We keep losing orders from feed mills, flour mills and fertiliser packers because we have nothing that stacks full pallets. I want a floor-mounted four-axis palletizing robot arm that carries 180 kg, gripper included, at a reach of 3,150 mm. Integrators will buy it from our catalogue and build the cell round it. Plan on 200 a year. The bare arm, without its control cabinet, should cost us no more than €22,000 to build.

It stands between a conveyor and two or three pallets, so it has to swing through at least 300°. Anywhere from 1.9 to 2.5 m out from its centre, the tool face must work from 300 mm to 1.9 m above the floor. We need 400 cycles an hour with a quarter turn each way. It should come back to the same spot within ±0.5 mm, and a full load must stay level within 0.2°, or the stacks lean. The air is full of dust. If the power drops, the load stays up. If the controls fail and an axis runs away, it should end in something cheap that can be changed on site.

Customers already own grippers: twelve M12 on a 140 mm circle with an 80 mm pilot, 6 bar air through a 10 mm hose, 24 V and ten signals. The supply is three-phase 380 V, 12 kW. Sites move machines with a small fork truck, tines 150 x 60 mm, so keep the arm under 1,800 kg and its foot within a 1.2 m square.

The designer's answer:

The reach and the pallet heights fix the skeleton. I put the shoulder 300 mm ahead of the turning axis and 815 mm up, with a lower arm of 1,280 mm and a forearm of 1,360 mm. The tool face sits 260 mm ahead of the wrist pivot and 247 mm below it. With the lower arm leaning 78° and the forearm 10° below level, the reach is 300 + 1,280 sin 78° + 1,360 cos 10° + 260 = 3,151 mm. At 2.5 m out, with the forearm 20° above level, the tool face is 2,129 mm up. Downwards it gets to the floor. I give the lower arm −42° to +85° of lean, and the forearm −20° to +120° from level.

For an emergency stop I count the payload's weight twice: 2 x 180 x 9.81 = 3,530 N at the tool face.

**Keeping weight off the elbow**

The obvious place for the forearm's drive is the elbow. Motor and reducer weigh about 106 kg, which adds 106 x 9.81 x 1.28 = 1,330 N m to the shoulder near full lean and has to be swung on every cycle. I put both drives on the shoulder axis instead. The far one turns the lower arm. The near one turns a 500 mm crank, and a rear link carries its motion to a 500 mm tail on the forearm. At the drive's 11,000 N m peak that link sees 11,000 / 0.5 = 22 kN with the arms square to each other, and 22 / cos 70° = 64 kN at the ends of the fold, so it is ductile iron on paired taper roller bearings.

Payload, wrist, forearm, elbow plate and rods come to about 320 kg at the elbow: 320 x 9.81 x 1.28 = 4,000 N m at full lean. The lower arm and the balancer itself bring it to an estimated 5,800 N m, and the reducer I want is rated at 4,410. A counterweight on a 0.5 m lever would need about 650 kg to give 3,200 N m, which breaks the 1,800 kg limit. A gas cylinder needs recharging. I use two nested steel springs in a cast barrel between the elbow shaft and the turret. Together they give about 39.7 N/mm. With 30 mm of preload and 262 mm of stroke that is 11.6 kN, on a lever of 281 mm, so about 3,260 N m. Axis 2 then holds an estimated 3,300 N m at most.

Axis 3 holds payload and wrist, 222 x 9.81 x 1.36 = 2,960 N m, also against 4,410; crank and rear link about balance the forearm's own weight. Both axes use the same 170:1 cycloidal reducer and the same 7.5 kW servo, and axis 1 takes that servo too. The cost aim decides this: three equal motors and two equal reducers at 200 robots a year, with one set of spares. At 70°/s the motors turn 70 / 6 x 170 = 1,983 rpm, just under their 2,000.

**Turning, with ten lines up the middle**

A motor on axis 1's centre would block the cables. I use a hollow 37:1 reducer with a 100 mm bore through its tube, and set the motor 175 mm to the side, driving through 28 and 112 teeth. That is 148:1 in all, 4,900 N m rated. The gears sit ahead of the reducer, so their 0.3 mm of play shrinks to 0.3 / 140 / 37 x 3,150 = 0.18 mm at full reach. The payload alone is 180 x 3.15² = 1,790 kg m². With the arm I estimate 3,400, which the peak torque brings to 70°/s in about 0.4 s.

Axis 4 has a 1.8 kW servo on an 81:1 reducer, 388 N m. A 180 kg layer of 1.2 x 0.8 m has 31 kg m², so it reaches 220°/s in 0.3 s.

**Keeping the load level**

With four driven axes the wrist has to be levelled passively. A belt on 200 mm pulleys would carry 180 x 9.81 x 0.26 / 0.1 = 4.6 kN and stretch more than steel. I use two rod parallelograms: turret horn to elbow plate, and elbow plate to a mast on the wrist. The horn stands 21° above level and the mast 42°, each square to its arm near mid-range. At the ends the rods still have levers of 197 and 137 mm. They are 34 x 4 mm tubes with welded eyes, bored after welding so that the centres hold.

**What 200 a year does to the pieces**

Sand castings suit this volume and these sizes. A permanent mould for a metre-long arm would not earn its cost, so I accept 1.1° of draft and machine only the seats. Base and turret are grey iron. Lower arm, crank, rear link, elbow plate and shoulder covers are ductile iron, because they take shocks. Forearm and wrist are A356 aluminium: the same forearm in iron adds roughly 80 kg at the elbow, 1,000 N m on axis 2. The lower arm is a closed box with walls from about 11 mm, and the lines to the gripper run inside it. Pins are 42CrMo4, and spacers and caps are C45, all turned.

**Where a runaway ends**

Axis 1 has a striker under the turret that meets a sleeved pin at 330 mm radius: 11,000 / 0.33 = 33 kN. At the pin's 24 mm neck that is 33,300 x 20 / 1,357 = 491 MPa, which tempered 42CrMo4 bears. In a harder crash the pin and the striker's bar are to bend before the cast post cracks. Polyurethane blocks end axis 2 both ways and axis 3 upwards, and two longer ones on the lower arm's back end the fold between the arms.

**Building and servicing it**

The turret goes onto the base with its reducer. Lower arm and crank are joined by a stub shaft and hoisted between the cheeks. Each shoulder reducer then passes through a 400 mm bore in its cheek. Its cover is screwed to the reducer first and to the cheek last, so that it floats into line, and is then dowelled. Forearm, link, wrist, rods and balancer follow. Both harnesses go in last, through split grommets and clips, and either can be renewed without opening a bearing. The cell that keeps the encoders' turn counts is changed from outside.

**Against the brief**

The model below still lacks the stop and the stronger blocks asked for under runaway; they alter the castings of wrist, lower arm and turret, so they hold up the release.

- Payload of 180 kg: met on static torque, 3,300 and 2,960 N m against 4,410. What the reducers' own bearings take in tilting is to be tested.
- Reach: met, 3,151 mm with 2° left before the fold buffer touches. The controller has to stop short of the buffer, at 4 mm a degree, and a forearm of 1,350 mm gets to 3,150 mm only as it touches. The 10 mm more in forearm and front rod cost 22 N m on axis 3.
- Working heights: met, from the floor to 2,129 mm at the worse radius.
- Swing: met, 350° between stops.
- 400 cycles an hour: to be tested. A quarter turn works out at about 1.7 s, and the cycle allows 9 s.
- ±0.5 mm: to be tested. The gear stage takes 0.18 mm, and the reducers add their own lost motion.
- Level within 0.2°: to be tested. A full load tips the face forwards, by an estimated 0.15° to 0.3° in ordinary poses and 0.5° at the worst corner, summed over the whole linkage, so stiffening no single piece cures it. The elbow plate's front pin is therefore set up and back round the elbow by (0.15 + 0.5) / 2 = 0.33°, which turns the wrist back as much in every pose and leaves 0.33 − 0.15 = 0.18°; a loaded arm has to confirm it, and an empty gripper tips back.
- Dust: to be tested. Lip seals and pressed caps close the pivots. Flour and feed dust can also explode: the buyer has to name the zone, and motors, brakes and plugs rated for one aren't in the model yet.
- Load stays up: to be tested. Every servo has a spring-applied brake.
- Runaway: missed in part. Axis 4 has no stop, and only the controller limits it; it needs a trailing stop with a renewable pin, which may cost it some turn. To be worked out are a track for it between the wrist's reducer and the tool flange, and a pin that ends the drive's 1,000 N m peak and the 31 x 3.84² / 2 = 230 J of a full layer at 220°/s. Once the lower arm leans beyond 50°, a falling forearm passes 120° before it meets its fold buffer. At 61.5° of lean the tool face is then on the floor, 815 + 1,280 cos 61.5° − 1,360 sin 120° − 247 = 1 mm, so the buffer has caught it by 61.5 + 70 = 131.5°, short of the front rod's dead centre at 180 − 42 = 138°. With more lean the gripper strikes the floor first; no buffer on the arm can prevent that, as it has to work down there, and only the controller guards against it. That stays open: the buyer has to say whether a breakaway mount for the gripper, which the model lacks, may end it. The fold buffers are sized for one axis running away, not two. The blocks of axes 2 and 3 must grow or sit further out: each takes about 1 kJ at half its height, and on the way there the drive's peak alone puts in 11,000 x 0.0425 / 0.23 = 2,030 J on axis 2 and 11,000 x 0.0425 / 0.4 = 1,170 J on axis 3. At 70°/s the turning arm brings 3,400 x 1.22² / 2 = 2,530 J to the striker; whether its bend takes that before the post cracks is to be worked out and wants a trial, and striker, screws, pin and sleeve are renewed after a crash.
- Gripper: met, with the bolt circle and pilot as given, a 10 mm air line and twelve cores.
- Supply: 380 V met; 12 kW to be tested. The motors' ratings add up to 24.3 kW, and axis 1 alone can peak at 11,000 x 1.22 = 13.4 kW, so the controller must cap each one's power and keep them from peaking together.
- Mass: met, about 1,600 kg.
- Foot: met, 1,052 mm over the fork brackets.
- Tines: met, openings of 176 x 86 mm, with 70 mm of height left over the heads of the brackets' screws.
- €22,000: not costed; castings and bought units have to be quoted before release. The shared servos and reducers, sand castings and steel springs serve it.

One tight place remains: the rear rod passes the near cover's grease plugs with 3 mm to spare.

design.py (build123d, millimetres) builds the pieces and their assembly, and ends with product, the parts list, where each made piece names the folder of its shop programs. Its other words: bodies: what moves as one, the first standing still; joins: how the copies of a body hold; joints: a tree, each at 0 in the pose drawn; stops: copies that meet at the end of a range; loops: pins that close a linkage; couples: gears, screws, belts and cables; springs: their two ends; cables: drawn only; order: each copy with the way it comes from, and how far; show: about six seconds of the product at work; stands: false if it is held, hung or bolted down; mounted: what a wall, door or bench holds; carries: the load of its use; yearly: how many are made in a year; spec: the ratings, loads, sizes and flows of such a product; drives: what moves each axis; tools: tool points with their payload; tolerances: datums, sizes and fits that matter, by piece. Part 1 of 5:

FILE: design.py
"""Four-axis palletizing robot, 180 kg at 3150 mm."""

import functools
import math

from build123d import *


# ---- Skeleton. Each link is built about its own pivot, x forward, y across, z up ----
SHOULDER_X, SHOULDER_Z = 300, 815
LOWER_ARM, FOREARM, CRANK = 1280, 1360, 500
FLANGE_X, FLANGE_Z = 260, -247  # tool face from the wrist pivot
HORN = (-420, 161)  # rear rod's pivots from shoulder and elbow
MAST = (325, 285)  # front rod's pivots from elbow and wrist
SAG = 0.33  # middle of what a full load tips the wrist forwards; the elbow plate's front pin is set back by it, and the unloaded wrist with it
LEAN, RISE = 3, 10.4  # lower arm from upright, forearm from level
PLATE_TILT = math.degrees(math.atan2(MAST[1] - HORN[1], MAST[0] - HORN[0]))  # elbow plate's top edge from level
PAYLOAD = 180
AXIS_2, AXIS_3 = (-42, 85), (-20, 120)  # ranges from upright and from level
FOLD = 70  # axes 2 and 3 stay within this angle of each other; it stands as the elbow's range and as "after"

DRAFT_ANGLE = 1.1
DRAFT = math.tan(math.radians(DRAFT_ANGLE))
FIT = 0.04  # play of a pilot or pin, off the shaft
LARGE_FIT = 0.2  # of a large pilot that need not run true
PRESS = 0.09  # interference of a pressed cap or tube
GRIP, LIGHT_GRIP = 0.04, 0.02  # of a bearing's outer ring or a pin in its seat; of a cone on the crank's stub, and of the elbow shaft
GROOVE_WIDE, GROOVE_DEEP = 4, 2.3  # for an O-ring of 3 mm cord, squeezed 23%
LEAD = 0.8  # lead-in of bores and shafts
EDGE = 3  # round on the edge of a boss
BREAK = 0.4  # chamfer on the cut edges that a hand meets; it is cut by the programs, and not drawn
HUB = "hub"  # in an outline: an arc about this point, where a plain entry is a rounded corner
PITCH = {3: 0.5, 4: 0.7, 5: 0.8, 6: 1, 8: 1.25, 10: 1.5, 12: 1.75, 16: 2}
TAP_DRILL = {3: 2.5, 4: 3.3, 5: 4.2, 6: 5, 8: 6.8, 10: 8.5, 12: 10.2, 16: 14}
CLEAR = {3: 3.4, 4: 4.5, 5: 5.5, 6: 6.6, 8: 9, 10: 11, 12: 13.5, 16: 17.5, 24: 26}
SINK = 2.24  # ISO 10642 head over thread diameter
WITNESS = (6, 3)  # drilled marks, which stand in line across a joint at its zero


def up(x=0, y=0, z=0):
    """A place on a face that looks up; down, near (-y), far (+y) and front (+x) likewise."""
    return Location((x, y, z))


def down(x=0, y=0, z=0):
    return Location((x, y, z), (180, 0, 0))


def near(x=0, y=0, z=0):
    return Location((x, y, z), (90, 0, 0))


def far(x=0, y=0, z=0):
    return Location((x, y, z), (-90, 0, 0))


def front(x=0, y=0, z=0):
    return Location((x, y, z), (0, 90, 0))


def flipped(z):
    return Location((0, 0, z), (180, 0, 0))


def polar(r, angle):
    return r * math.cos(math.radians(angle)), r * math.sin(math.radians(angle))


def box(x0, y0, x1, y1, r=0):
    return [(x0, y0, r), (x1, y0, r), (x1, y1, r), (x0, y1, r)]


def centred(long, wide, r=0):
    return box(-long / 2, -wide / 2, long / 2, wide / 2, r)


def ring(at, count, circle, start=0):
    """Places evenly spaced on a pitch circle."""
    return [at * Pos(*polar(circle / 2, start + 360 * k / count)) for k in range(count)]


def radial(at, r, angle):
    """A place on a cylinder about z, looking outward."""
    return at * Rot(0, 0, angle) * front(r)


def pad_seat(at, face, middle, start, y):
    """A place on the face of a pad that looks along -x of a side view, and is drafted from y = start on."""
    return at * Location((face + (y - start) * DRAFT, middle, -y), (0, -90 - DRAFT_ANGLE, 0))


def tilted(point, angle):
    return polar(math.hypot(*point), math.degrees(math.atan2(point[1], point[0])) + angle)


SHOULDER = up(SHOULDER_X, 0, SHOULDER_Z)

# ---- Bought units ----
# The reducers' pilots are ground to h7
TAPER_40, TAPER_50, TAPER_60 = (40, 68, 19), (50, 80, 20), (60, 95, 23)  # 32008, 32010, 32012: bore, outside, width
SEAT_40, SEAT_50, SEAT_60 = (size[1] - GRIP for size in (TAPER_40, TAPER_50, TAPER_60))
ROD_BEARING = (30, 62, 25)  # BS2-2206-2RS
BALL_JOINT = (35, 55, 25)  # GE 35
NUT_50, NUT_60 = (50, 1.5, 70, 14), (60, 2, 80, 11)  # one that is turned and locked from its face, and KMK 12: thread, pitch, outside, width
SHIM = (28, 40, 1)  # DIN 988; its thickness is picked to set a pair of taper bearings
DOWEL, DOWEL_PIN, DOWEL_TAP, DOWEL_WAX = (12, 65), 12.02, (6, 12), 1  # ISO 8735; m6 stands over the reamed size
EARTH_WASHER = (6.1, 11.8, 1.6)  # DIN 127 B
PLUG, SMALL_PLUG = (16, 1.5, 12, 21, 8), (8, 1, 8, 12, 4)  # DIN 908: thread, pitch, length, collar, key
DRAIN_PLUG, PORT_PLUG = (16, 1.5, 10, 8), (10, 1, 8, 5)  # DIN 906: thread, pitch, length, key
PORT_O_RING = 14  # where a grease way crosses a joint face
BUFFER, BUFFER_SCREWS, BUFFER_TAP = (140, 60, 55), [(-40, 0), (40, 0)], (8, 18)  # fold buffer: it lies along the prong that meets it
BLOCK, BLOCK_FOOT, BLOCK_SCREWS, BLOCK_WELL = (70, 55, 85), 5, [(-18, 0), (18, 0)], 14  # block buffer: it takes about 1 kJ at half its height
CLIP_BAND, CLIP_LEG, CLIP_TAP = 2, 8, (6, 14)  # P-clips; the leg is what the screw stands beside the bundle
CONNECTORS = {"Power plug": (40, 1.5, 54, 75), "Motor plug": (23, 1, 27, 40), "Encoder plug": (17, 1, 21, 40), "Tool plug": (12, 1, 15, 40)}  # thread, pitch, body, length; none fits another's socket
BIG_SERVO = dict(frame=180, flange=15, length=257, notch=30, pilot=114.3, spigot=3, circle=200, screw=12, shaft=35, shoulder=50, reach=65, key=10, cap=62, cap_length=53, tap=12, plugs=("Power plug", "Encoder plug"))
SMALL_SERVO = dict(frame=112, flange=10, length=126, notch=18, pilot=95, spigot=5, circle=130, screw=8, shaft=19, shoulder=30, reach=35, key=6, cap=38, cap_length=42, tap=6, plugs=("Motor plug", "Encoder plug"))
NOSE_UNDER, NOSE = 2, 1.5  # a gear bears on its motor shaft's shoulder by a nose this much smaller and this long, and so runs clear of the housing
ARM_RATIO, TURRET_RATIO, WRIST_RATIO = 170, 37, 81
CASE_D, CASE_FLANGE_D, CASE_FACE, CASE_END = 325, 370, 90, 130  # shoulder reducer, measured from its carrier's face
CASE_FLANGE, CASE_SCREWS = 30, (16, 347, 11.25)
CARRIER_D, CARRIER_SCREWS = 280, (12, 220, 15)
RING_PILOT, RING_Z, RING_FLANGE, RING_SCREWS = 440, 320, 15, (24, 500, 7.5)  # axis 1 reducer
RING_CARRIER, RING_FOOT, RING_MOUTH, RING_CARRIER_SCREWS = 340, 215, 225, (12, 280, 15)
WRIST_CASE, WRIST_CASE_FLANGE, WRIST_CASE_SCREWS = 160, 32, (8, 175, 22.5)  # axis 4 reducer
WRIST_CARRIER, WRIST_CARRIER_Z, WRIST_CARRIER_SCREWS = 130, -190, (6, 104, 15)
RING_SEAL, WRIST_SEAL = (RING_CARRIER, 370, 15), (WRIST_CARRIER, 150, 10)  # under the main bearings of axes 1 and 4

# ---- Base ----
FOOT_Z, PLATE_Z, NECK_Z, CROWN_Z = 6, 46, 221, 185
LOBE, LOBE_R, WAIST = 270, 155, 372
FOOT = [c for k in range(4) for c in ((*tilted((LOBE, -LOBE), 90 * k), LOBE_R, HUB), (*polar(WAIST, 90 * k), 500))]
FEET, FOOT_PAD_R = [Rot(0, 0, 90 * k) * down(LOBE + 25, LOBE + 25) for k in range(4)], 108
BELL = [(0, PLATE_Z - 10), (362, PLATE_Z - 10), (362, PLATE_Z - 0.5), (341, PLATE_Z + 1, 14), (276, 200, 50), (201, 211, 5), (200, NECK_Z), (0, NECK_Z)]
BELL_ROOM = [(0, -20), (328, -20), (325, PLATE_Z, 30), (266, CROWN_Z - 4, 40), (170, CROWN_Z - 4, 3), (165, CROWN_Z - 3), (0, CROWN_Z - 3)]
BOX_HALF, BOX_Y, BOX_Z, BOX_WALL = 225, 385, 168, 16  # connector box
BOX_PLAN = box(-BOX_HALF - 3, 180, BOX_HALF + 3, BOX_Y + 6, 14)  # as cast, at its foot
BOX_STEP = (90, 257, 204)  # where the box leaves the bell: near end, far end, top
STOP_POST, STOP_R, STOP_Z = (60, 225, 362), 330, 255  # axis 1 stop: its post's half width and ends, the pin's radius, the post's top
STOP_AT, STOP_BORE, STOP_HIGH = up(0, STOP_R, STOP_Z), [(30, 75)], 67
STOP_FOOT, STOP_FOOT_Z = (120, 380), 140  # under the post, it spreads a crash into the bell and the box's roof: half width, far end, underside
STOP_ROOM, STOP_ROOM_Z = box(-28, 256, 28, 304, 10), 224  # cored into the post from below, beside the pin's seat
STOP_SLEEVE = (24, 35, 57)  # on the pin's neck: bore, outside, length
BASE_WITNESS = far(0, STOP_POST[2], STOP_Z - 14)
DRAIN_AT, DRAIN_D, DRAIN_Z = up(*polar(150, 120), RING_FOOT), 12, 197  # axis 1 grease comes down through the reducer's carrier
DRAIN_PORT = far(DRAIN_AT.position.X, 280, DRAIN_Z)
DRAIN_LENGTH = round(DRAIN_PORT.position.Y - DRAIN_AT.position.Y + DRAIN_D)
WINDOW, WINDOW_Z, PANEL_SILL = (250, 72, 12), 106, 52
ANCHOR_R, ANCHOR_STEP, ANCHOR_HOLE, ANCHOR_DOWEL = 470, 7.5, 25, 30
ANCHOR_HOLES = [up(*polar(ANCHOR_R, 45 + 90 * k + s * ANCHOR_STEP), PLATE_Z) for k in range(4) for s in (-1, 1)]
ANCHOR_DOWELS = ring(up(z=PLATE_Z), 4, 2 * ANCHOR_R, 45)
BRACKET, BRACKET_WALL, BRACKET_R = (200, 80, 110), 12, 16
BRACKET_X, BRACKET_Y, BRACKET_BOLT_X, BRACKET_BOLT_Y = 426, 190, -62, 20
BRACKET_Z = PLATE_Z + 1
BRACKETS = [Location((sx * BRACKET_X, sy * BRACKET_Y, BRACKET_Z), (0, 0, 90 - 90 * sx)) for sx in (1, -1) for sy in (-1, 1)]
BRACKET_BOLTS = [b * Pos(BRACKET_BOLT_X, s * BRACKET_BOLT_Y) for b in BRACKETS for s in (-1, 1)]
BRACKET_PAD, BRACKET_PAD_T, BRACKET_TAP = box(-98, -44, -22, 44, 6), 6, (16, 28)
TUBE_D, TUBE_BORE, TUBE_Z, TUBE_TOP = 110, 100, 192, 444
BASE_BORE = [(RING_CARRIER, NECK_Z - RING_FOOT), (TUBE_D, NECK_Z - TUBE_Z), (TUBE_BORE, NECK_Z - CROWN_Z + 5)]
BASE_SCREWS, BASE_SPOT = ring(down(z=CROWN_Z), *RING_CARRIER_SCREWS), 28
RIB, RIB_Z, CLIP_D = (-125, 160, 112, 178), 104, 36  # under the crown; the clip squeezes a bundle of 38, and the screws are reached through the panel's window
CLIP_POST, EARTH_POSTS = far(96, RIB[3], 132), [far(-110, RIB[3], z) for z in (134, 116)]
BOTTOM_D, BOTTOM_Z, BOTTOM_T, BOTTOM_O_RING, LEDGE_Z = 712, 12, 4, 665, 36  # cover that closes the base to the floor
BOTTOM_SCREWS, BOTTOM_TAP = (16, 692, 11.25), (6, 14)
PANEL, PANEL_T = (290, 106), 4
PANEL_GROOVE, PANEL_CORD = (258, 78.6, 15, 2.5, 1.55), 2  # its middle line's length, height and corner; width, depth
PANEL_AT = far(0, BOX_Y, WINDOW_Z)
PANEL_SCREWS, PANEL_TAP = [(x, y) for x in (-135, 0, 135) for y in (-45, 45)], (6, 11)

# ---- Turret ----
GAP, NEAR_FACE, FAR_FACE, FAR_WALL, REAR_WALL = 208, -305, 275, 260, -230  # y of the cheeks' faces
CHEEK_R, DISC_R, DECK_Z, FLOOR_Z, PAD_Z, CHAMBER_Z = 233, 300, 440, 426, 455, 423
HORN_X, HORN_Z = SHOULDER_X + HORN[0], SHOULDER_Z + HORN[1]
ANCHOR_X, ANCHOR_Z = 325, 1095  # balancer's lower pivot
CHEEK_FRONT = [(330, 324, 5), (496, 600, 500), (SHOULDER_X, SHOULDER_Z, CHEEK_R, HUB)]
NEAR_CHEEK = [*CHEEK_FRONT, (125, 994, 230), (HORN_X, HORN_Z, 54, HUB), (40, 780, 190), (-125, 480, 300), (-182, 385, 5), (-182, 324, 5)]
FAR_CHEEK = [*CHEEK_FRONT, (50, 700, 300), (24, 324, 5)]
BOWL = [(296, 322), (462, 424, 380), (585, 665, 600), (760, 1200)]  # radius and height of the cheeks' underside
SCOOP = [(-330, 300, 5), (200, 300, 5), (SHOULDER_X, SHOULDER_Z, -CHEEK_R + 3, HUB), (71, 793, 4), (-330, 1052, 5)]
SCOOP_PLAN = [(-400, -400, 0), (260, -400, 0), (260, NEAR_FACE - 3, 0), (92, NEAR_FACE - 1, 170), (0, REAR_WALL, 120), (-400, REAR_WALL, 0)]
SKIRT_Z, SKIRT_R, FLANGE_SEAT_R = 310, 283, 266
BLEND_Z, BLEND_R, BLEND_END = 382, 28, 285  # between the near cheek and the disc
DISC = [(0, RING_Z), (SKIRT_R, RING_Z), (SKIRT_R + 2, SKIRT_Z), (DISC_R + 1, SKIRT_Z, 7), (DISC_R + 1, 382, 20), (0, 408)]
DECK = [(0, 380), (256, 380), (253, DECK_Z, 28), (0, DECK_Z)]
CHANNEL, CHANNEL_RISE = [(-GAP, FLOOR_Z, 160), (GAP, FLOOR_Z, 160), (GAP, 1300, 0), (-GAP, 1300, 0)], 0.05  # its floor drains to the rear
CHEEK_POCKETS = [[(334, 580, 12), (376, 432, 12), (468, 580, 12)], [(314, 582, 12), (160, 610, 12), (130, 458, 12), (364, 458, 12)]]
CHEEK_RELIEF = [(96, 700, 5), (96, 570, 20), (180, 472, 20), (378, 472, 12), (456, 590, 12), (456, 700, 5)]  # the far cheek is flat where the lower arm's buffer passes
STOP_ANGLES, STOP_RADII, STOP_Y = (-60, -36), (192, 258), (130, GAP + 20)  # axis 2 stop on the far cheek; the lower arm's buffers meet its two ends
ARM_STOP = [(SHOULDER_X + x, SHOULDER_Z + z, 8) for x, z in [polar(r, STOP_ANGLES[0]) for r in STOP_RADII] + [polar(r, STOP_ANGLES[1]) for r in STOP_RADII[::-1]]]
NEAR_POCKETS = [[(140, 628, 12), (78, 750, 150), (70, 845, 10), (18, 820, 12), (12, 690, 60), (-104, 456, 12), (110, 456, 12)],
                [(336, 588, 12), (384, 464, 12), (456, 580, 60), (496, 700, 9), (424, 612, 100)], CHEEK_POCKETS[1]]
FAR_POCKETS = [*CHEEK_POCKETS, [(140, 628, 12), (78, 715, 10), (56, 458, 12), (110, 458, 12)]]
SKIRT_GROOVE = [(FLANGE_SEAT_R, 300), (SKIRT_R + 3, 300), (SKIRT_R + 2, 367), (FLANGE_SEAT_R + 1, 367)]
BELLY = [(FLANGE_SEAT_R + 3, 335), (SKIRT_R + 1, 335), (420, 420), (420, 425), (FLANGE_SEAT_R + 3, 425)]  # cored from the groove
BELLY_PLAN = [(70, -262, 15), (120, -286, 30), (285, -286, 15), (360, -150, 60), (360, 150, 60), (285, 242, 15), (60, 242, 15)]
HORN_POCKET = [(52, 860, 15), (128, 980, 12), (-65, 998, 15), (-65, 945, 15)]
CHEEK_WALL, CHEEK_ROOM, CHEEK_SEAT_R, TUBE_PAD_R, ANCHOR_BOSS_R = 18, 406, 230, 82, 34
CHEEK_SEATS = [near(SHOULDER_X, NEAR_FACE - 2, SHOULDER_Z), far(SHOULDER_X, FAR_FACE, SHOULDER_Z)]
CHEEK_BORE, COVER_SCREWS, COVER_TAP = [(400, 30)], (16, 424, 11.25), (8, 24)
COVER_DOWELS, DOWEL_DEPTH = (4, 424, 45), 25  # tight in cover and cheek, they alone hold three times the drive's peak; their ends are painted over
GEAR_MODULE, PINION_TEETH, WHEEL_TEETH, BACKLASH = 2.5, 28, 112, 0.15
MOTOR_1_ANGLE = 117.5
MOTOR_1 = up(*polar(GEAR_MODULE * (PINION_TEETH + WHEEL_TEETH) / 2, MOTOR_1_ANGLE), PAD_Z)
MOTOR_1_PAD, MOTOR_1_PAD_T = centred(192, 192, 30), 90
MOTOR_1_BORE, MOTOR_1_TAP, MOTOR_1_O_RING = [(BIG_SERVO["pilot"], 8)], (12, 20), 125
TURRET_BORE, TURRET_TAP, CHAMBER_R = [(RING_PILOT, 25)], (12, 30), 216
TURRET_GROOVE = (RING_PILOT + 7.5, GROOVE_DEEP)  # O-ring seat in the mouth of the bore
DECK_PLUGS, PLUG_SPOT = [up(-185, 10, DECK_Z - 2), up(130, -30, DECK_Z + 10)], 26  # fill and vent of the gear chamber
HARNESS_R, HARNESS_HOLE, HARNESS_T, HARNESS_TAP = 64, centred(88, 88, 20), 4, (6, 14)  # plate whose square hole turns the grommet with the turret
HARNESS_SCREWS = ring(up(z=PAD_Z), 2, 147, 45)
DECK_RIB, DECK_RIB_Z, DECK_CLIP_Z = (-136, -175, -104, 52), 478, 492  # the rib carries the stop of axis 3 over the gear chamber
DECK_CLIPS = [up(x, y, DECK_CLIP_Z) * Rot(0, 0, 180) for x, y in ((-120, -86), (104, 102), (104, -66))]  # one for the two cables of each large motor
JUNCTION, JUNCTION_LENGTH, JUNCTION_AT = (50, 75, 6), 116, up(206, 34, 466) * Rot(0, 0, 180)  # angle on the deck, at which the lines to the wrist unplug
JUNCTION_SCREWS = [Pos(28, way * 46) for way in (-1, 1)]
JUNCTION_PORTS = {name: Rot(0, 0, 180) * front(0, y, z) for name, y, z in (("power 4", -18, 27), ("encoder 4", -18, 59), ("air", 18, 27), ("tool", 18, 59))}
COUPLERS = {"power 4": "Motor", "encoder 4": "Encoder", "tool": "Tool"}
TUBE_SEAL_BORE = [(130, 24), (114, PAD_Z - CHAMBER_Z + 2)]
PAD_Y, PAD_R, PAD_TAP = NEAR_FACE - 7, 20, (12, 16)
LONG_PADS, PAD_PITCH = [(155, 567), (364, 535)], 62
PAD_HOLES = [near(x, PAD_Y, z + s * PAD_PITCH / 2) for x, z in LONG_PADS for s in (-1, 1)] + [near(-29, PAD_Y, 942), near(-112, REAR_WALL - 9, 432)]
PORT_X, PORT_Z, PORT_R, PORT_BORE, PORT_TAP = 188, 464, 47, 60, (5, 8)
PORT = near(PORT_X, PAD_Y, PORT_Z)
PORT_SCREWS = ring(PORT, 4, 78)
FAR_PORT = far(215, FAR_WALL, 510)
ROD_BOSS_Y, ROD_BOSS_R = -373, 47
HORN_SEAT = near(HORN_X, ROD_BOSS_Y, HORN_Z)
ROD_PILOT, ROD_TAP = [(ROD_BEARING[0], 10)], (12, 34)
ANCHOR_SEAT, ANCHOR_PILOT, ANCHOR_TAP = far(ANCHOR_X, FAR_FACE, ANCHOR_Z), [(BALL_JOINT[0], 30)], (12, 53)
MARK_X, MARK_Z, MARK = 16, SHOULDER_Z + 245, (32, 92, 12)  # zero mark over the near cheek
MARK_AT = up(SHOULDER_X + MARK_X, -GAP - 52, MARK_Z)
MARK_SCREWS, MARK_TAP = [(0, 34), (0, 14)], (5, 12)
GAUGE_PADS, GAUGE_TAP = [front(SHOULDER_X + CHEEK_R + 5, y, SHOULDER_Z - 12) for y in (-250, 240)], (10, 14)
GAUGE_SIDES = [[(0, 0, 19, HUB), (19, 40, 5), (-19, 40, 5)], [(0, 0, 19, HUB), (-19, -30, 5), (19, -30, 5)]]  # round at the outer end
WITNESS_ANGLE = 120  # of the marks of axis 2, with the arm upright
TURRET_WITNESSES = [radial(up(z=SKIRT_Z + 20), DISC_R + 1, 180), radial(near(SHOULDER_X, GAP + 10, SHOULDER_Z), CHEEK_R, WITNESS_ANGLE)]

# ---- Lower arm ----
ARM_NEAR, ARM_HALF, ARM_WALL, ARM_TOP = -133, 124, 11, 1148
NEAR_EAR, FAR_EAR, EAR_R = (-128, -99), (120, 151), 63
EAR_SEATS = [near(0, NEAR_EAR[0], LOWER_ARM), far(0, FAR_EAR[1], LOWER_ARM)]
ARM_SIDE = [(0, 0, 74, HUB), (220, 72, 10), (215, 330, 1500), (169, 850, 3200), (0, LOWER_ARM, 76, HUB), (-22, 680, 4800)]
ARM_FRONT = [(ARM_NEAR, -150, 0), (ARM_HALF, -150, 0), (ARM_HALF, 930, 400), (FAR_EAR[1] - 2, 1160, 400), (FAR_EAR[1] - 2, 1400, 0), (NEAR_EAR[0] + 2, 1400, 0), (NEAR_EAR[0] + 2, 1160, 300), (ARM_NEAR, 1050, 300)]
ARM_ROOM = [(-50, 135, 20), (205, 135, 20), (202, 330, 1500), (172, 700, 2000), (139, 925, 200), (46, 1135, 25), (-50, 1135, 15), (-10, 680, 4500)]
ARM_FORK = [(-150, ARM_TOP, 0), (54, ARM_TOP, 35), (158, 925, 200), (200, 700, 0), (300, 700, 0), (300, 1450, 0), (-150, 1450, 0)]
HUB_R, HUB_IN, HUB_FACE, STUB_EAR = 198, 88, FAR_FACE - 10 - CASE_FACE, (-85, -5)
ARM_HUB = [(0, 0, HUB_R, HUB), (217, 100, 60), (209, 290, 10), (-25, 290, 10), (-40, 196, 40)]
EAR_POCKET = [(-58, 20, 8), (62, -28, 8), (200, 78, 10), (200, 112, 10), (-54, 112, 10)]
HUB_POCKET = [(0, 0, HUB_R - 20, HUB), (180, 20, 14), (-180, 20, 14)]
ARM_RELIEF = [(0, 85), (228, 85, 24), (252, 70, 12), (292, 146, 16), (322, 133.5, 40), (345, 134), (345, 160), (0, 160)]  # radius and -y of the sweep that clears the crank
HUB_BORE, HUB_TAP = [(CASE_D, CASE_END - CASE_FACE + 2)], (12, 24)
HUB_GROOVE = (CASE_D + 7.5, GROOVE_DEEP)  # O-ring seat in the mouth of the bore
HUB_PADS, HUB_PAD_TAP = [near(106, 100, -58), near(92, 102, -82)], (10, 10)  # the first is the grease inlet of axis 2, on the reducer's gear side
HUB_PORT_DEPTH = HUB_FACE - HUB_BORE[0][1] - HUB_PADS[0].position.Y + 1
ARM_WITNESS = radial(near(y=HUB_FACE - 10), HUB_R - 2.5, WITNESS_ANGLE)
ARM_FLOOR, ARM_WINDOWS = 13, [(up(50, 34, 122), centred(130, 68, 30)), (down(z=ARM_TOP), centred(58, 90, 25))]  # cable ways at foot and top
ARM_PAD = box(-62, 255, -30, 323, 3)
# Two buttresses on the hub carry the block buffers of axis 2
BLOCK_R, BLOCK_Y, BUTTRESS_Y, BUTTRESS_CLEAR, BUTTRESS_TIP = 230, 167, (HUB_IN + 4, GAP - 4), 204, 144
BUTTRESS_FACE = BLOCK[2] - (STOP_Y[1] - BUTTRESS_Y[0]) * DRAFT
BUTTRESS = [(BUTTRESS_FACE, 165, 4), (172, 62, 4), (184, 70, 4), (BUTTRESS_FACE + 26, 260, 10), (BUTTRESS_FACE, 260, 3)]
BUTTRESSES = [(near() * Rot(0, 0, angle + lean - 90 * way), way) for angle, lean, way in zip(STOP_ANGLES, AXIS_2, (1, -1))]
BLOCK_SEATS = [pad_seat(at, BUTTRESS_FACE, way * BLOCK_R, BUTTRESS_Y[0], BLOCK_Y) for at, way in BUTTRESSES]
# Two pads on the back carry the buffers that end the fold: the face and height of each
PRONG_Y, PRONG_R, (FOLD_X, FOLD_Z) = (0, 92), (64.5, 59), polar(CRANK, 180 - FOLD)
BUFFER_Z, BUFFER_PAD_HALF, BUFFER_DRILL = FOLD_Z - 45, BUFFER[0] / 2 + 4, 36  # from shoulder and elbow; the screws' holes are drilled through the wall
BUFFER_PADS = [(FOLD_X + r + BUFFER[2] - 1, z) for r, z in zip(PRONG_R, (BUFFER_Z, LOWER_ARM - BUFFER_Z))]
BUFFER_SEATS = [pad_seat(near(), face, z, PRONG_Y[0], PRONG_Y[1] - BUFFER[1] / 2 - 2) * Rot(0, 0, 90) for face, z in BUFFER_PADS]
BUFFER_HOLES = [seat * Pos(x, y) for seat in BUFFER_SEATS for x, y in BUFFER_SCREWS]
STUB_BORE = [(TAPER_50[1] + FIT / 2, STUB_EAR[1] - STUB_EAR[0] - 10), (SEAT_50, STUB_EAR[1] - STUB_EAR[0])]  # the cups can slide, as the two reducers set the gap between crank and arm
ELBOW_D, ELBOW_SEAT = 75, 80  # the seal's track passes freely through the far ear, in which the shaft's seat is a light press
EAR_INSIDE, EAR_PAD_R = far(0, NEAR_EAR[1] + 1, LOWER_ARM), 39  # the shaft's nut clamps it to the near ear
EAR_BORE = [(ELBOW_SEAT, FAR_EAR[1]), (TAPER_60[0], FAR_EAR[1] - NEAR_EAR[0])]

# ---- Crank ----
CRANK_FACE, CRANK_BACK, CRANK_BOSS, FORK_HALF, SLOT_HALF = NEAR_FACE - 2 + 10 + CASE_FACE, -138, -92, 62, 33
CRANK_SIDE = [(-CRANK, 0, 62, HUB), (-240, -180, 300), (-90, -170, 20), (-90, -20, 20), (-290, -20, 200)]
CRANK_PLAN = [(-600, -FORK_HALF, 0), (-380, -FORK_HALF, 100), (-205, -196, 60), (-60, -196, 0), (-60, -145, 0), (-115, -145, 60), (-365, FORK_HALF, 100), (-600, FORK_HALF, 0)]
CRANK_POCKET = [(-408, -46, 12), (-402, -88, 14), (-243, -156, 200), (-140, -148, 14), (-170, -42, 14)]
CRANK_FLOOR = [(-450, -36, 0), (-372, -36, 60), (-200, -168, 40), (-100, -168, 0), (-100, 100, 0), (-450, 100, 0)]
CRANK_SLOT = [(-620, -150, 0), (-536, -150, 0), (-498, -61, 0), (-CRANK, 0, 60, HUB), (-424, -28, 40), (-320, 10, 0), (-320, 150, 0), (-620, 150, 0)]  # bridged underneath, where the buffer meets it
CRANK_WIDEST, CRANK_GROW = FORK_HALF + 5, 3  # where its draft starts, and what it stands outside its outline there
# The stop of axis 3 is a block buffer on a pedestal of the turret, square to the crank's lower edge at the end of the range
(EYE_X, _, CRANK_EYE_R, _), (KNEE_X, KNEE_Z, _) = CRANK_SIDE[:2]
CRANK_UNDER = math.degrees(math.atan2(KNEE_Z, KNEE_X - EYE_X) - math.acos(CRANK_EYE_R / math.hypot(KNEE_X - EYE_X, KNEE_Z)))
PEDESTAL_AT, PEDESTAL_HALF, PEDESTAL_ALONG = SHOULDER * Rot(0, AXIS_3[0], 0) * near(-CRANK) * Rot(0, 0, CRANK_UNDER), (33, 41), 58
PEDESTAL_FACE = CRANK_EYE_R + CRANK_GROW + BLOCK[2] - (CRANK_WIDEST + PEDESTAL_HALF[1]) * DRAFT
PEDESTAL_SEAT = pad_seat(PEDESTAL_AT, PEDESTAL_FACE, PEDESTAL_ALONG, -PEDESTAL_HALF[1], 0)
STUB_FLANGE, STUB_PILOT, STUB_SCREWS, STUB_TAP = 130, 84, (6, 107, 0), (10, 20)
STUB_SEAT, STUB_LEAD = near(y=CRANK_BACK), 2
CRANK_BORE = [*HUB_BORE, (STUB_FLANGE + 2, CRANK_BACK - CRANK_FACE), (STUB_PILOT, CRANK_BOSS - CRANK_FACE)]
PIN_D, PIN_FLANGE, PIN_SEAT, PIN_TOP, PIN_SCREW_R, PIN_TAP = 50, 80, 62, 70, 41, (6, 18)  # rear link pins; the lock screw's head keys each
SLEEVE_SEAT, SLEEVE_SCREWS, SLEEVE_TAP = 54, (4, 65, 45), (5, 15)  # the pin's sleeve is screwed to the far prong, and holds it both ways
SLEEVE_HOLES = ring(far(-CRANK, SLEEVE_SEAT), *SLEEVE_SCREWS)
CRANK_CAP_Y, CRANK_CAP_D, CRANK_BOSS_R, CRANK_SPOT = 86, 96, 54, 13
CRANK_EYE, LOCK_SCREW = near(-CRANK, -CRANK_CAP_Y), near(PIN_SCREW_R - CRANK, -PIN_SEAT)
CRANK_EYE_BORE = [(CRANK_CAP_D, CRANK_CAP_Y - PIN_TOP), (PIN_FLANGE, CRANK_CAP_Y - PIN_SEAT), (PIN_D, CRANK_CAP_Y + FORK_HALF)]
CRANK_FAR_EYE, CRANK_FAR_BORE = far(-CRANK, FORK_HALF), [(PIN_FLANGE, FORK_HALF - SLEEVE_SEAT)]
CRANK_PORT, CRANK_PORT_DEPTH = far(y=CRANK_BACK) * Pos(*polar(145, 45)), CRANK_BACK - CRANK_FACE - HUB_BORE[0][1] + 1  # grease inlet of axis 3, on the reducer's gear side
CRANK_WITNESS = radial(near(y=CRANK_FACE + 8), HUB_R - 1.5, math.degrees(math.acos(MARK_X / HUB_R)))  # under the zero mark's notch, with the forearm level

# ---- Rear link ----
LINK_HALF, LINK_EYE, LINK_BOSS_R = 28, 30, 49
LINK_SEATS = [face(0, way * LINK_EYE, z) for z in (0, LOWER_ARM) for face, way in ((near, -1), (far, 1))]
LINK_SIDE = [(0, 0, 56, HUB), (44, 60, 60), (44, LOWER_ARM - 60, 60), (0, LOWER_ARM, 56, HUB), (-44, LOWER_ARM - 60, 60), (-44, 60, 60)]
LINK_FLUTE = [(-24, 76, 12), (24, 76, 12), (24, LOWER_ARM - 76, 12), (-24, LOWER_ARM - 76, 12)]
LINK_SHOULDER = 2.5
LINK_BORE = [(SEAT_40, LINK_EYE - LINK_SHOULDER), (60, LINK_EYE + 3)]

# ---- Forearm ----
FORE_HALF, FORE_WALL, TIP_HALF, TIP_IN, TIP_BOSS = 90, 10, 72, 45, 24
FORE_SIDE = [(-CRANK, 0, 59, HUB), (-345, 10, 230), (400, 90, 700), (FOREARM + 2, 5, 63, HUB), (800, 215, 3500), (-60, 353, 700), (-430, 161, 400)]
FORE_EDGE = [(-600, FORE_HALF, 0), (380, FORE_HALF, 1500), (1260, 63, 60), (1298, TIP_HALF, 60), (1450, TIP_HALF, 0)]
FORE_ROOM = [(-440, 108, 9), (-404, 42, 40), (-378, 22, 20), (-330, 24, 100), (400, 101, 700), (1260, -30, 15), (1260, 84, 15), (798, 204, 3500), (-58, 342, 690), (-400, 160, 120)]
FORE_LUG = [(0, 0, 88, HUB), (96, 44, 70), (210, 75, 4), (210, 100, 4), (-170, 70, 4), (-170, 36, 4), (-92, 25, 40)]
TAIL_SLOT = [(-620, -150, 0), (-330, -150, 0), (-330, 1, 0), (-411, 23, 60), (-480, 150, 0), (-620, 150, 0)]  # its end clears the rear link through the fold buffer's stroke
TAIL_RECESS = [(-446, -15, 6), (-392, 4, 6), (-424, 32, 30), (-460, 96, 6), (-502, 54, 6), (-452, 32, 30)]
LUG_IN, LUG_OUT, LUG_SEAT, LUG_R, TIP_R = 44, 96, 61, 64, 40
LUG_SEATS, TIP_SEATS = [near(y=-LUG_OUT), far(y=LUG_OUT)], [near(FOREARM, -TIP_HALF - 1), far(FOREARM, TIP_HALF + 1)]
TAIL_EYE, TAIL_BORE, TAIL_LEAD = near(-CRANK, -FORE_HALF), [(PIN_FLANGE, FORE_HALF - PIN_SEAT), (PIN_D, FORE_HALF + FORK_HALF)], 2
TAIL_FAR_EYE, TAIL_FAR_BORE, TAIL_SPOT = far(-CRANK, FORE_HALF), [(PIN_FLANGE, FORE_HALF - SLEEVE_SEAT)], 18
ELBOW_BORE = [(SEAT_60, LUG_OUT - LUG_SEAT), (85, LUG_OUT - LUG_IN)]
FORE_RECESS, REAR_RECESS = [(548, 168, 37, HUB), (358, 202, 37, HUB)], box(-4, 186, 202, 259, 28)
FORE_BOSSES, FORE_TAP = [near(x, -FORE_HALF - 4, z) for x, z in ((260, 106), (260, 250), (-120, 183))], (10, 18)
FORE_BOSS_R, FORE_POST_R = 17, 10  # the bosses are low and tapped through, and the clip's post is slim, so that they freeze with the wall
TIP_PILOT, TIP_TAP = [(TAPER_40[0], 30)], (12, TIP_HALF + 1 - TIP_BOSS)
FORE_FLOOR, FORE_WINDOW = 14, (up(42, 0, 49.2) * Rot(0, -6, 0), centred(180, 76, 30))  # cable way at the elbow
TIP_WAY, TIP_WAY_D, TIP_SEAT_D, TIP_WALL = front(1278, 0, 36), 64, 76, 18  # cable way at the tip, and the flat for its grommet's flange
TIP_SQUEEZE, TIP_FLANGE, TIP_BARB = 1.5, (72, 4), (70, 6)  # the grommet's body is larger, and its lips wider, than the cored hole scatters
ARM_CLIP_D = 20  # it squeezes a bundle of 22
HATCH_AT, HATCH, HATCH_RIM, HATCH_RIM_T, HATCH_T = far(210, FORE_HALF + 4, 190), (150, 100, 30), 20, 8, 4  # in the far side, for the hand that lays and clips the lines
HATCH_SCREWS, HATCH_TAP = [(-85, 0), (85, 0), *[(x, y) for x in (-42, 42) for y in (-60, 60)]], (6, 18)
FORE_CLIP = far(195, -ARM_CLIP_D / 2 - CLIP_BAND, 205)  # on a post of the near wall, facing the hatch

# ---- Elbow plate, built with its top edge about level ----
PLATE_REAR, PLATE_FRONT = tilted(HORN, -PLATE_TILT), tilted(MAST, SAG - PLATE_TILT)
PLATE_SIDE, PLATE_EYE_R = [(0, 0, 38, HUB), (*PLATE_FRONT, 36, HUB), (*PLATE_REAR, 36, HUB)], 47
PLATE_JOG, PLATE_Y, PLATE_THICK, PLATE_WEB = 127, (-371, -195), (38, 31), 14
PLATE_POCKET = [(-70, 28, 25), (0, 0, -64, HUB), (70, 28, 25), (272, 210, 43, HUB), (-284, 210, 43, HUB)]
PLATE_HUB, PLATE_HUB_R, PLATE_SEAT, PLATE_BOSS_R = (-345, -175), 59, (-295, -210), 41
FRONT_ROD_Y, PLATE_RECESS = -162, [(58, 6)]  # the rod screw's hole is tapped through into the recess
PLATE_BORES = [[(SEAT_50, PLATE_SEAT[0] - PLATE_HUB[0]), (70, 90)], [(SEAT_50, PLATE_HUB[1] - PLATE_SEAT[1]), (70, 85)]]
PLATE_SEATS = [near(PLATE_REAR[0], ROD_BOSS_Y, PLATE_REAR[1]), far(PLATE_FRONT[0], FRONT_ROD_Y, PLATE_FRONT[1])]
PLATE_WINDOW, PLATE_HOLE_D = (8, 180, 84, 42), 12
PLATE_HOLES = [near(x, y + thick - PLATE_WEB, 212) for x, y, thick in zip((-246, 246), PLATE_Y, PLATE_THICK)]
PLATE_RECESS_AT = near(PLATE_FRONT[0], PLATE_Y[1], PLATE_FRONT[1])

# ---- Wrist ----
CHEEK_IN, CHEEK_OUT, WRIST_BOSS, WRIST_SEAT, MAST_Y = 76, 120, 157, 95, -122
WRIST_FLOOR, WRIST_DECK, HOUSING_R = -152, -118, 99
WRIST_NEAR = [(0, 0, 45, HUB), (138, WRIST_FLOOR + 1, 25), (304, WRIST_FLOOR + 1, 18), (*MAST, 43, HUB), (110, -20, 28)]
WRIST_FAR = [(0, 0, 45, HUB), (138, WRIST_FLOOR + 1, 25), (304, WRIST_FLOOR + 1, 18), (304, WRIST_DECK, 12), (215, -105, 60), (100, 0, 120)]
WRIST_WINDOW = [(152, -14, 24), (280, -92, 22), (294, 178, 28, HUB)]
WRIST_BORE = [(SEAT_40, WRIST_BOSS - WRIST_SEAT), (58, WRIST_BOSS - CHEEK_IN)]
WRIST_POCKET, WRIST_TAP = [(WRIST_CASE, 15.1), (SMALL_SERVO["pilot"], WRIST_DECK - WRIST_FLOOR)], (8, 20)
MOTOR_4, WRIST_PAD_R = up(FLANGE_X, 0, WRIST_DECK), 73
WRIST_BEVEL = 1.5  # cast on the motor pad's edge and round the mast's recess, which a chamfer mill cannot reach
MAST_SEAT, MAST_R = near(MAST[0], MAST_Y, MAST[1]), 35
WRIST_SEATS, WRIST_BOSS_R = [near(y=-WRIST_BOSS), far(y=WRIST_BOSS)], 46
MAST_INSIDE, MAST_RECESS = far(MAST[0], -CHEEK_IN, MAST[1]), [(46, 12)]  # the front rod's pin passes the mast, and is drawn up on a sunk washer
MAST_BORE = [(ROD_BEARING[0], -MAST_Y - CHEEK_IN - MAST_RECESS[0][1])]
AIR_OUTLET, AIR_THREAD = far(134, CHEEK_OUT, -60), (14, 1.5, 8)  # a push-in fitting on each side of the cheek
TOOL_OUTLET, TOOL_THREAD = far(162, CHEEK_OUT, -92), (16, 1.5, 15)  # the gripper's socket
WRIST_CLIP = up(78, -ARM_CLIP_D / 2 - CLIP_LEG, -70)
WRIST_O_RING, MOTOR_4_GROOVE = 105, (100.4, 1.5)  # over the reducer, inside the motor's screws, and round the motor's pilot
WRIST_PLUGS, WRIST_PORT, WRIST_SPOT = [far(FLANGE_X + x, CHEEK_OUT - 1.5, WRIST_DECK - 10.5) for x in (-18, 18)], [(SMALL_PLUG[0], 10), (7, 80)], 16  # grease outlet and vent over the reducer

# ---- Shoulder cover and motor plate, z outward from the cheek's face ----
COVER_R, COVER_DOME_R, COVER_RIM, COVER_TOP, COVER_ROOM, SPIGOT, SPIGOT_R, CARRIER_Z = 226, 202, 40, 61, 39, 46, 200 - LARGE_FIT / 2, -10  # the rear rod passes over the dome and its plugs
COVER_RIM_R = 221
MOTOR_PLATE_D, MOTOR_PLATE_T, MOTOR_PLATE_SCREWS, MOTOR_PLATE_TAP = 272, 16, (4, 156, 0), (8, 18)
PLATE_SEAT_Z, COVER_HOLE_R = COVER_RIM - MOTOR_PLATE_T, 45

CASE_SEAL, INPUT_SEAL = (CASE_D, 365, 16), (55, 72, 8)
COVER_SEAL_BORE = [(CASE_SEAL[1], CASE_SEAL[2])]
CARRIER_HOLE = [(26, 17), (CLEAR[16], PLATE_SEAT_Z - CARRIER_Z)]
CARRIER_O_RINGS = (150, 255)  # inside and outside the carrier's screws
# The spigot's play lets the cover find its reducer's axis. The dowels' holes are then reamed through cover and cheek together; here each piece has them to size
COVER_PLUGS, PLUG_BOSS_R = [up(*polar(168, angle), COVER_TOP + 2) for angle in (90, 135, 270)], 19

# ---- Balancer, z up from its pivot on the elbow shaft ----
BALANCER_Y, BARREL_R, BARREL_FLANGE, BARREL_BORE, BARREL_TOP, BARREL_END = 295, 100, 123, 184, -56, -733
BARREL_RIM, BARREL_CORE, BARREL_SCREWS, BARREL_TAP = 38, 178, (8, 218, 22.5), (12, 44)  # the screws take hold before the cover meets the springs
BARREL_PILOT, BARREL_RUN = (188, 7), (BARREL_BORE, 624)
BARREL_BEVEL = 1.5  # cast on the flange's back, so that the turned rim runs out on a slope
BARREL_SEATS, BARREL_EYE_R, BARREL_EYE_BORE = [near(y=-12), far(y=12)], 38, [(BALL_JOINT[1] - GRIP, 22), (50, 24)]
BREATHER, BREATHER_D = far(0, BARREL_R, -96), 40
PISTON_Z, PISTON_T, ROD_D, ROD_END_H, GUIDE, WIPER = -142, 30, 40, 125, (40, 44, 40), (40, 50, 7)
GUIDE_BAND, PISTON_HOLES, PISTON_HOLE_D = (181, BARREL_BORE - 0.1, 15), (2, 70, 0), 12  # the holes pass the air, and take a pin spanner
SPRINGS = {"Outer spring": (176, 18, 11), "Inner spring": (134, 14, 15)}  # outside, wire, active coils; the maker winds them in opposite hands, so that they cannot mesh; the spring step has one hand
SPRING_SEAT, SPRING_PRELOAD, SPRING_STEP, SPRING_GUIDES = BARREL_END + 5, 30, 6, (138, 104)  # each spring is centred on a step of its own
SPRING_ENDS = {name: (SPRING_SEAT + k * SPRING_STEP, PISTON_Z - k * SPRING_STEP) for k, name in enumerate(SPRINGS)}

ARM_AT, CRANK_AT = SHOULDER * Rot(0, LEAN, 0), SHOULDER * Rot(0, -RISE, 0)
ELBOW = Pos((ARM_AT * Pos(0, 0, LOWER_ARM)).position)
FORE_AT, PLATE_AT = ELBOW * Rot(0, -RISE, 0), ELBOW * Rot(0, -PLATE_TILT, 0)
WRIST_AT = Pos((FORE_AT * Pos(FOREARM, 0, 0)).position) * Rot(0, -SAG, 0)
CRANK_PIN, TAIL_PIN = CRANK_AT * near(-CRANK), FORE_AT * near(-CRANK)
LINK_AT = Pos(CRANK_PIN.position) * Rot(0, LEAN, 0)
FLANGE_AT = WRIST_AT * up(FLANGE_X, 0, FLANGE_Z)
BALANCER_REACH = ELBOW.position - Vector(ANCHOR_X, 0, ANCHOR_Z)
BALANCER_AT = ELBOW * Pos(0, BALANCER_Y, 0) * Rot(0, math.degrees(math.atan2(BALANCER_REACH.X, BALANCER_REACH.Z)), 0)

# ---- Levelling rods; z out from the boss that carries the eye ----
ROD_TUBE, ROD_WALL, EYE_R, EYE_NECK, EYE_SPIGOT, EYE_Z = 34, 4, 47, 74, 20, 3
EYE_BORE, EYE_EDGE = [(ROD_BEARING[1] - GRIP, ROD_TUBE - 2), (56, ROD_TUBE)], 4
EYE_SIDE = [(0, 0, EYE_R, HUB), (52, -ROD_TUBE / 2, 30), (EYE_NECK, -ROD_TUBE / 2, 0), (EYE_NECK, ROD_TUBE / 2, 0), (52, ROD_TUBE / 2, 30)]
ROD_SEAT = EYE_Z + 2  # the bearing's inner face
ROD_MIDDLE = ROD_SEAT + ROD_BEARING[2] / 2
ROD_PIVOTS = [HORN_SEAT * Rot(0, 0, 90 - LEAN), PLATE_AT * PLATE_SEATS[0] * Rot(0, 0, 270 - LEAN - PLATE_TILT),
              PLATE_AT * PLATE_SEATS[1] * Rot(0, 0, PLATE_TILT - RISE), WRIST_AT * MAST_SEAT * Rot(0, 0, 180 + RISE - SAG)]

# ---- Small made pieces ----
STRIKER_R, STRIKER_ANGLE, STRIKER_T, STRIKER_BAR = (218, 270), 30, 25, (350, 22, 40)  # bar: reach, width, height
STRIKER_SCREWS, STRIKER_HOLE = [polar(RING_SCREWS[1] / 2, a) for a in (-22.5, -7.5, 7.5, 22.5)], [(20, 10), (CLEAR[12], STRIKER_T)]
STRIKER_AT = down(z=RING_Z - RING_FLANGE)
FLANGE_HOLES, FLANGE_TAP, FLANGE_DOWEL = (12, 140, 0), (12, 35), (*polar(70, 45), 10, 12)  # tool face: twelve M12 on 140, pilot 80 H7
FLANGE_SCREW_HOLE, FLANGE_NOTCH = [(17.5, 32), (CLEAR[10], 57)], (94, 10)
FLANGE_FLOOR, FLANGE_NECK_R, FLANGE_PORT_Z, FLANGE_WAY = 57, 79, 49.5, (40, 135, 8)  # grease inlet of axis 4, under the reducer: radius, angle, bore
FLANGE_WAY_AT, FLANGE_PORT = up(*polar(*FLANGE_WAY[:2]), FLANGE_FLOOR), radial(up(z=FLANGE_PORT_Z), FLANGE_NECK_R, FLANGE_WAY[1])
FLANGE_PORT_DEPTH = FLANGE_NECK_R - FLANGE_WAY[0] + FLANGE_WAY[2]
WHEEL_Z, WHEEL_WIDTH, WHEEL_WEB, WHEEL_PILOT, WHEEL_SCREWS = PAD_Z - BIG_SERVO["reach"], 28, 12, 130, (6, 152, 0)
SOCKETS = {"Power socket": (-90, 52.4, 63.5, 49.2), "Signal socket": (-22, 47.6, 57, 44.5)}  # MIL-DTL-5015 sizes 36 and 32: x, barrel, flange, screw pitch
AIR_X, AIR_D = 26, 20
CELL_X, CELL, CELL_FLOOR, EARTH_STUD = 106, (14.5, 50.5), -32, (AIR_X, -28, 6)  # the cell is changed from outside, with the controller on
BOARD, BOARD_X, BOARD_HOLES, STANDOFF = (44, 64, 1.6), 65, [(x, y) for x in (-17, 17) for y in (-27, 27)], 25
ENCODER_HEADERS, SIGNAL_HEADER, CELL_HEADER = [(-10, 17), (10, 17), (-10, -17), (10, -17)], (-5, 6), (15.5, 6)


# ---- Features that the pieces share ----
def arcs(corners):
    """An anticlockwise outline as arcs (centre, signed radius, first and last outward angle); tangents join them."""
    hubs = [c[2] if len(c) > 3 else 0 for c in corners]
    normals = [math.atan2(b[1] - a[1], b[0] - a[0]) - math.acos((ra - rb) / math.dist(a[:2], b[:2]))
               for a, b, ra, rb in zip(corners, corners[1:] + corners[:1], hubs, hubs[1:] + hubs[:1])]
    found = []
    for corner, hub, first, last in zip(corners, hubs, normals[-1:] + normals, normals):
        turn = (last - first + math.pi) % math.tau - math.pi
        if hub:
            found.append((Vector(*corner[:2]), hub, first, first + (turn % math.tau if hub > 0 else -(-turn % math.tau))))
        else:
            r, middle = math.copysign(corner[2] if len(corner) > 2 else 0, turn), first + turn / 2
            found.append((Vector(*corner[:2]) - Vector(math.cos(middle), math.sin(middle)) * (r / math.cos(turn / 2)), r, first, first + turn))
    return found


def outline(corners, inset=0):
    """The face inside an outline. A corner that the inset would use up keeps a small radius."""
    runs = []
    for centre, r, first, last in arcs(corners):
        middle, left = (first + last) / 2, r - inset
        kept = math.copysign(max(left * math.copysign(1, r), 1), r) if r else 0
        centre += Vector(math.cos(middle), math.sin(middle)) * ((left - kept) / math.cos((last - first) / 2))
        runs.append([centre + Vector(math.cos(t), math.sin(t)) * kept for t in (first, middle, last)])
    edges = []
    for run, following in zip(runs, runs[1:] + runs[:1]):
        if (run[0] - run[2]).length > 1e-6:
            edges.append(Edge.make_three_point_arc(*run))
        edges.append(Edge.make_line(run[2], following[0]))
    return Face(Wire(edges))


def broken(points, size=LEAD):
    """A half section with a chamfer on each square outside corner."""
    out, points = [], [point[:2] for point in points]
    for before, here, after in zip(points[-1:] + points, points, points[1:] + points[:1]):
        a, b = Vector(*here) - Vector(*before), Vector(*after) - Vector(*here)
        if here[0] and a.normalized().cross(b.normalized()).Z > 0.99:
            c = min(size, a.length / 2.5, b.length / 2.5)
            out += [tuple(round(v, 4) for v in Vector(*here) + way.normalized() * c)[:2] for way in (-a, b)]
        else:
            out.append(here)
    return out


def section(points):
    """A half section (radius, height, corner radius if any), to be turned about z."""
    return Plane.XZ * outline(points)


def turned(points):
    return Solid.revolve(section(points), 360, Axis.Z)


def drafted(corners, *levels, at=near(), draft=DRAFT, grow=0):
    """An outline drawn out along z of a place, full size at the first level and drafted toward the others."""
    return Solid.make_loft([(at * Pos(0, 0, z) * outline(corners, abs(z - levels[0]) * draft - grow)).outer_wire() for z in sorted(levels)], ruled=True)


def side(corners, *ys, draft=DRAFT, grow=0):
    """A side outline (x, z) drawn out across y."""
    return drafted(corners, *(-y for y in ys), draft=draft, grow=grow)


def plan(corners, z0, z1):
    """A plan outline (x, y) drawn straight up."""
    return Solid.extrude(Pos(0, 0, z0) * outline(corners), (0, 0, z1 - z0))


def mirrored(edge):
    """A plan outline from its far edge."""
    return [(x, -y, r) for x, y, r in edge] + edge[::-1]


def creases(shape, hollow=False):
    """The sharp outside edges of a shape, or its inside ones."""
    sides = {}
    for face in shape.faces():
        for edge in face.edges():
            sides.setdefault(edge, []).append((face, edge))
    sharp = []
    for edge, faces in sides.items():
        if len(faces) == 2:
            a, b = (face.normal_at(edge @ 0.5) for face, _ in faces)
            if a.get_angle(b) > 25 and (a.cross(b).dot(faces[0][1] % 0.5) < 0) == hollow:
                sharp.append(edge)
    return ShapeList(sharp)


def rounded(solid, r):
    return solid.fillet(r, creases(solid))


def rounded_top(solid, r):
    return solid.fillet(r, solid.faces().sort_by(Axis.Z)[-1].edges())


def boss(at, r, height, edge=0, stock=0):
    """A drafted round boss that ends at a place. With stock it stands higher, and its edge is left for the cutter."""
    return at * turned([(0, -height), (r + height * DRAFT, -height), (r - stock * DRAFT, stock, 0 if stock else edge), (0, stock)])


class Bore(BasePartObject):
    """Steps (diameter, depth) sunk into a face, with a lead-in at the mouth."""

    def __init__(self, steps, lead=LEAD, above=0):
        points, top = [(0, above), (steps[0][0] / 2 + lead, above)] + [(steps[0][0] / 2 + lead, 0)] * bool(above and lead), -lead
        for d, depth in steps:
            points += [(d / 2, top), (d / 2, -depth)]
            top = -depth
        super().__init__(turned(list(dict.fromkeys([*points, (0, top)]))[::-1]), mode=Mode.SUBTRACT)


class SpotFace(BasePartObject):
    """A flat for a screw's head or a plug, cut down to a place."""

    def __init__(self, d):
        super().__init__(turned(box(0, 0, d / 2, 10)), mode=Mode.SUBTRACT)


class Groove(BasePartObject):
    """A groove in a face for an O-ring of that bore."""

    def __init__(self, bore):
        super().__init__(turned(box(bore / 2, -GROOVE_DEEP, bore / 2 + GROOVE_WIDE, 0)), mode=Mode.SUBTRACT)


def drill_depth(m, depth):
    return depth + 2 * PITCH[m]


class Tapped(BasePartObject):
    """A blind tapped hole, with the end of its drilled hole."""

    def __init__(self, m, depth):
        r, end = TAP_DRILL[m] / 2, drill_depth(m, depth)
        super().__init__(turned([(0, -end - r * math.tan(math.radians(20))), (r, -end), (r, -depth), (m / 2, -depth), (m / 2, 0), (0, 0)]), mode=Mode.SUBTRACT)


class Drilled(BasePartObject):
    """A plain hole; with m, countersunk for that ISO 10642 screw."""

    def __init__(self, d, depth, m=0):
        mouth = [(d / 2, (d - SINK * m) / 2), (SINK * m / 2, 0)] if m else [(d / 2, 0)]
        super().__init__(turned([(0, -depth), (d / 2, -depth), *mouth, (0, 0)]), mode=Mode.SUBTRACT)


class GreasePort(BasePartObject):
    """A drilled grease way, tapped at its mouth for a DIN 906 plug."""

    def __init__(self, plug, depth):
        m, pitch, length, _ = plug
        super().__init__(turned([(0, -depth), ((m - pitch) / 2, -depth), ((m - pitch) / 2, -length - 3), (m / 2, -length - 3), (m / 2, 0), (0, 0)]), mode=Mode.SUBTRACT)


# ---- Castings. Each has a blank, with stock on its machined faces if asked for, and rooms that cores leave ----
@functools.cache
def base_blank(stock=0):
    (step_near, step_far, step_top), (post_half, post_near, post_far), (drain_x, drain_y, _) = BOX_STEP, STOP_POST, DRAIN_PORT.position
    with BuildPart() as base:
        add(drafted(FOOT, FOOT_Z, PLATE_Z, at=up()))
        fillet(base.faces().sort_by(Axis.Z)[-1].edges(), 4)
        add(turned([(r, z + stock * (z == NECK_Z), *corner) for r, z, *corner in BELL]))
        for k in range(4):
            turn = Rot(0, 0, 90 * k)
            add(boss(FEET[k], FOOT_PAD_R, FOOT_Z + 4, stock=stock))
            for x in (-240, 240):
                add(drafted(box(x - 19, -429, x + 19, -400, 3), FOOT_Z, PLATE_Z - 1, at=turn))  # locating pad
        for place in BRACKETS:
            add(drafted(BRACKET_PAD, -BRACKET_PAD_T, stock, at=place))
        add(rounded_top(drafted(BOX_PLAN, FOOT_Z + 1, BOX_Z, at=up()), 8))
        add(rounded_top(drafted(box(-BOX_HALF - 2, step_near, BOX_HALF + 2, step_far + 3, 14), PLATE_Z - 8, step_top, at=up()), 10))
        add(rounded_top(drafted(box(-post_half, post_near, post_half, post_far + 1, 16), BOX_Z - 6, STOP_Z, at=up()), 5))
        add(rounded_top(drafted(box(drain_x - 17, 150, drain_x + 17, drain_y + 0.5, 6), BOX_Z - 6, RING_FOOT - 1, at=up()), 4))  # over the grease way
    return base.part


@functools.cache
def base_rooms():
    """The hollow of bell and connector box, round the rib and the foot of the stop post; the post's own room, and the panel's window."""
    inner, (half, foot_far) = BOX_HALF - BOX_WALL, STOP_FOOT
    post = drafted(box(-half, STOP_POST[1], half, foot_far, 8), CROWN_Z, STOP_FOOT_Z, at=up())
    hollow = turned(BELL_ROOM) + [rounded(drafted(box(-inner, 130, inner, BOX_Y - BOX_WALL, 14), LEDGE_Z, BOX_Z - BOX_WALL, at=up()), 10),
                                  rounded_top(drafted(box(4 - inner, 120, inner - 4, BOX_STEP[1] - BOX_WALL, 14), RIB_Z, CROWN_Z - 7, at=up()), 10)]
    return [hollow - [plan(box(*RIB, 6), RIB_Z, CROWN_Z), post], rounded_top(drafted(STOP_ROOM, STOP_FOOT_Z - 1, STOP_ROOM_Z, at=up()), 6),
            drafted(centred(*WINDOW), 15, -BOX_WALL - 15, at=PANEL_AT, draft=0)]


def make_base():
    with BuildPart() as base:
        add(base_blank())
        add(base_rooms(), mode=Mode.SUBTRACT)
        with Locations(up(z=NECK_Z)):
            Bore(BASE_BORE)
        with Locations(*BASE_SCREWS):
            Bore([(CLEAR[16], RING_FOOT - CROWN_Z)], lead=0)
            SpotFace(BASE_SPOT)
        with Locations(down(z=BOTTOM_Z)):
            Groove(BOTTOM_O_RING)
        with Locations(*ring(down(z=BOTTOM_Z), *BOTTOM_SCREWS)):
            Tapped(*BOTTOM_TAP)
        with Locations(down()):
            Bore([(BOTTOM_D, BOTTOM_Z)], lead=0)
        with Locations(CLIP_POST, *EARTH_POSTS):
            Tapped(*CLIP_TAP)
        with Locations(STOP_AT):
            Bore(STOP_BORE)
        with Locations(BASE_WITNESS):
            Drilled(*WITNESS)
        with Locations(DRAIN_AT):
            Drilled(DRAIN_D, RING_FOOT - DRAIN_Z)
            Groove(PORT_O_RING)
        with Locations(DRAIN_PORT):
            GreasePort(DRAIN_PLUG, DRAIN_LENGTH)
        with Locations(*ANCHOR_HOLES):
            Drilled(ANCHOR_HOLE, PLATE_Z)
        with Locations(*ANCHOR_DOWELS):
            Drilled(ANCHOR_DOWEL, PLATE_Z)
        with Locations(*BRACKET_BOLTS):
            Tapped(*BRACKET_TAP)
        add(plan(box(-BOX_HALF - 10, BOX_Y, BOX_HALF + 10, BOX_Y + 10), PANEL_SILL, BOX_Z + 5), mode=Mode.SUBTRACT)
        with Locations(PANEL_AT), Locations(*PANEL_SCREWS):
            Tapped(*PANEL_TAP)
    return base.part


def bowl(wall=0):
    return turned([(0, BOWL[0][1]), *[(r - wall, z, *corner) for r, z, *corner in BOWL], (0, BOWL[-1][1])]).rotate(Axis.Z, 180)


def deck_pads():
    """What the cable clips and the junction bracket stand on."""
    posts = [boss(place, 12, DECK_CLIP_Z - FLOOR_Z, EDGE) for place in DECK_CLIPS]
    return posts + [JUNCTION_AT * plan(box(-3, -JUNCTION_LENGTH / 2 - 3, JUNCTION[0] + 3, JUNCTION_LENGTH / 2 + 3, 6), -24, 0)]
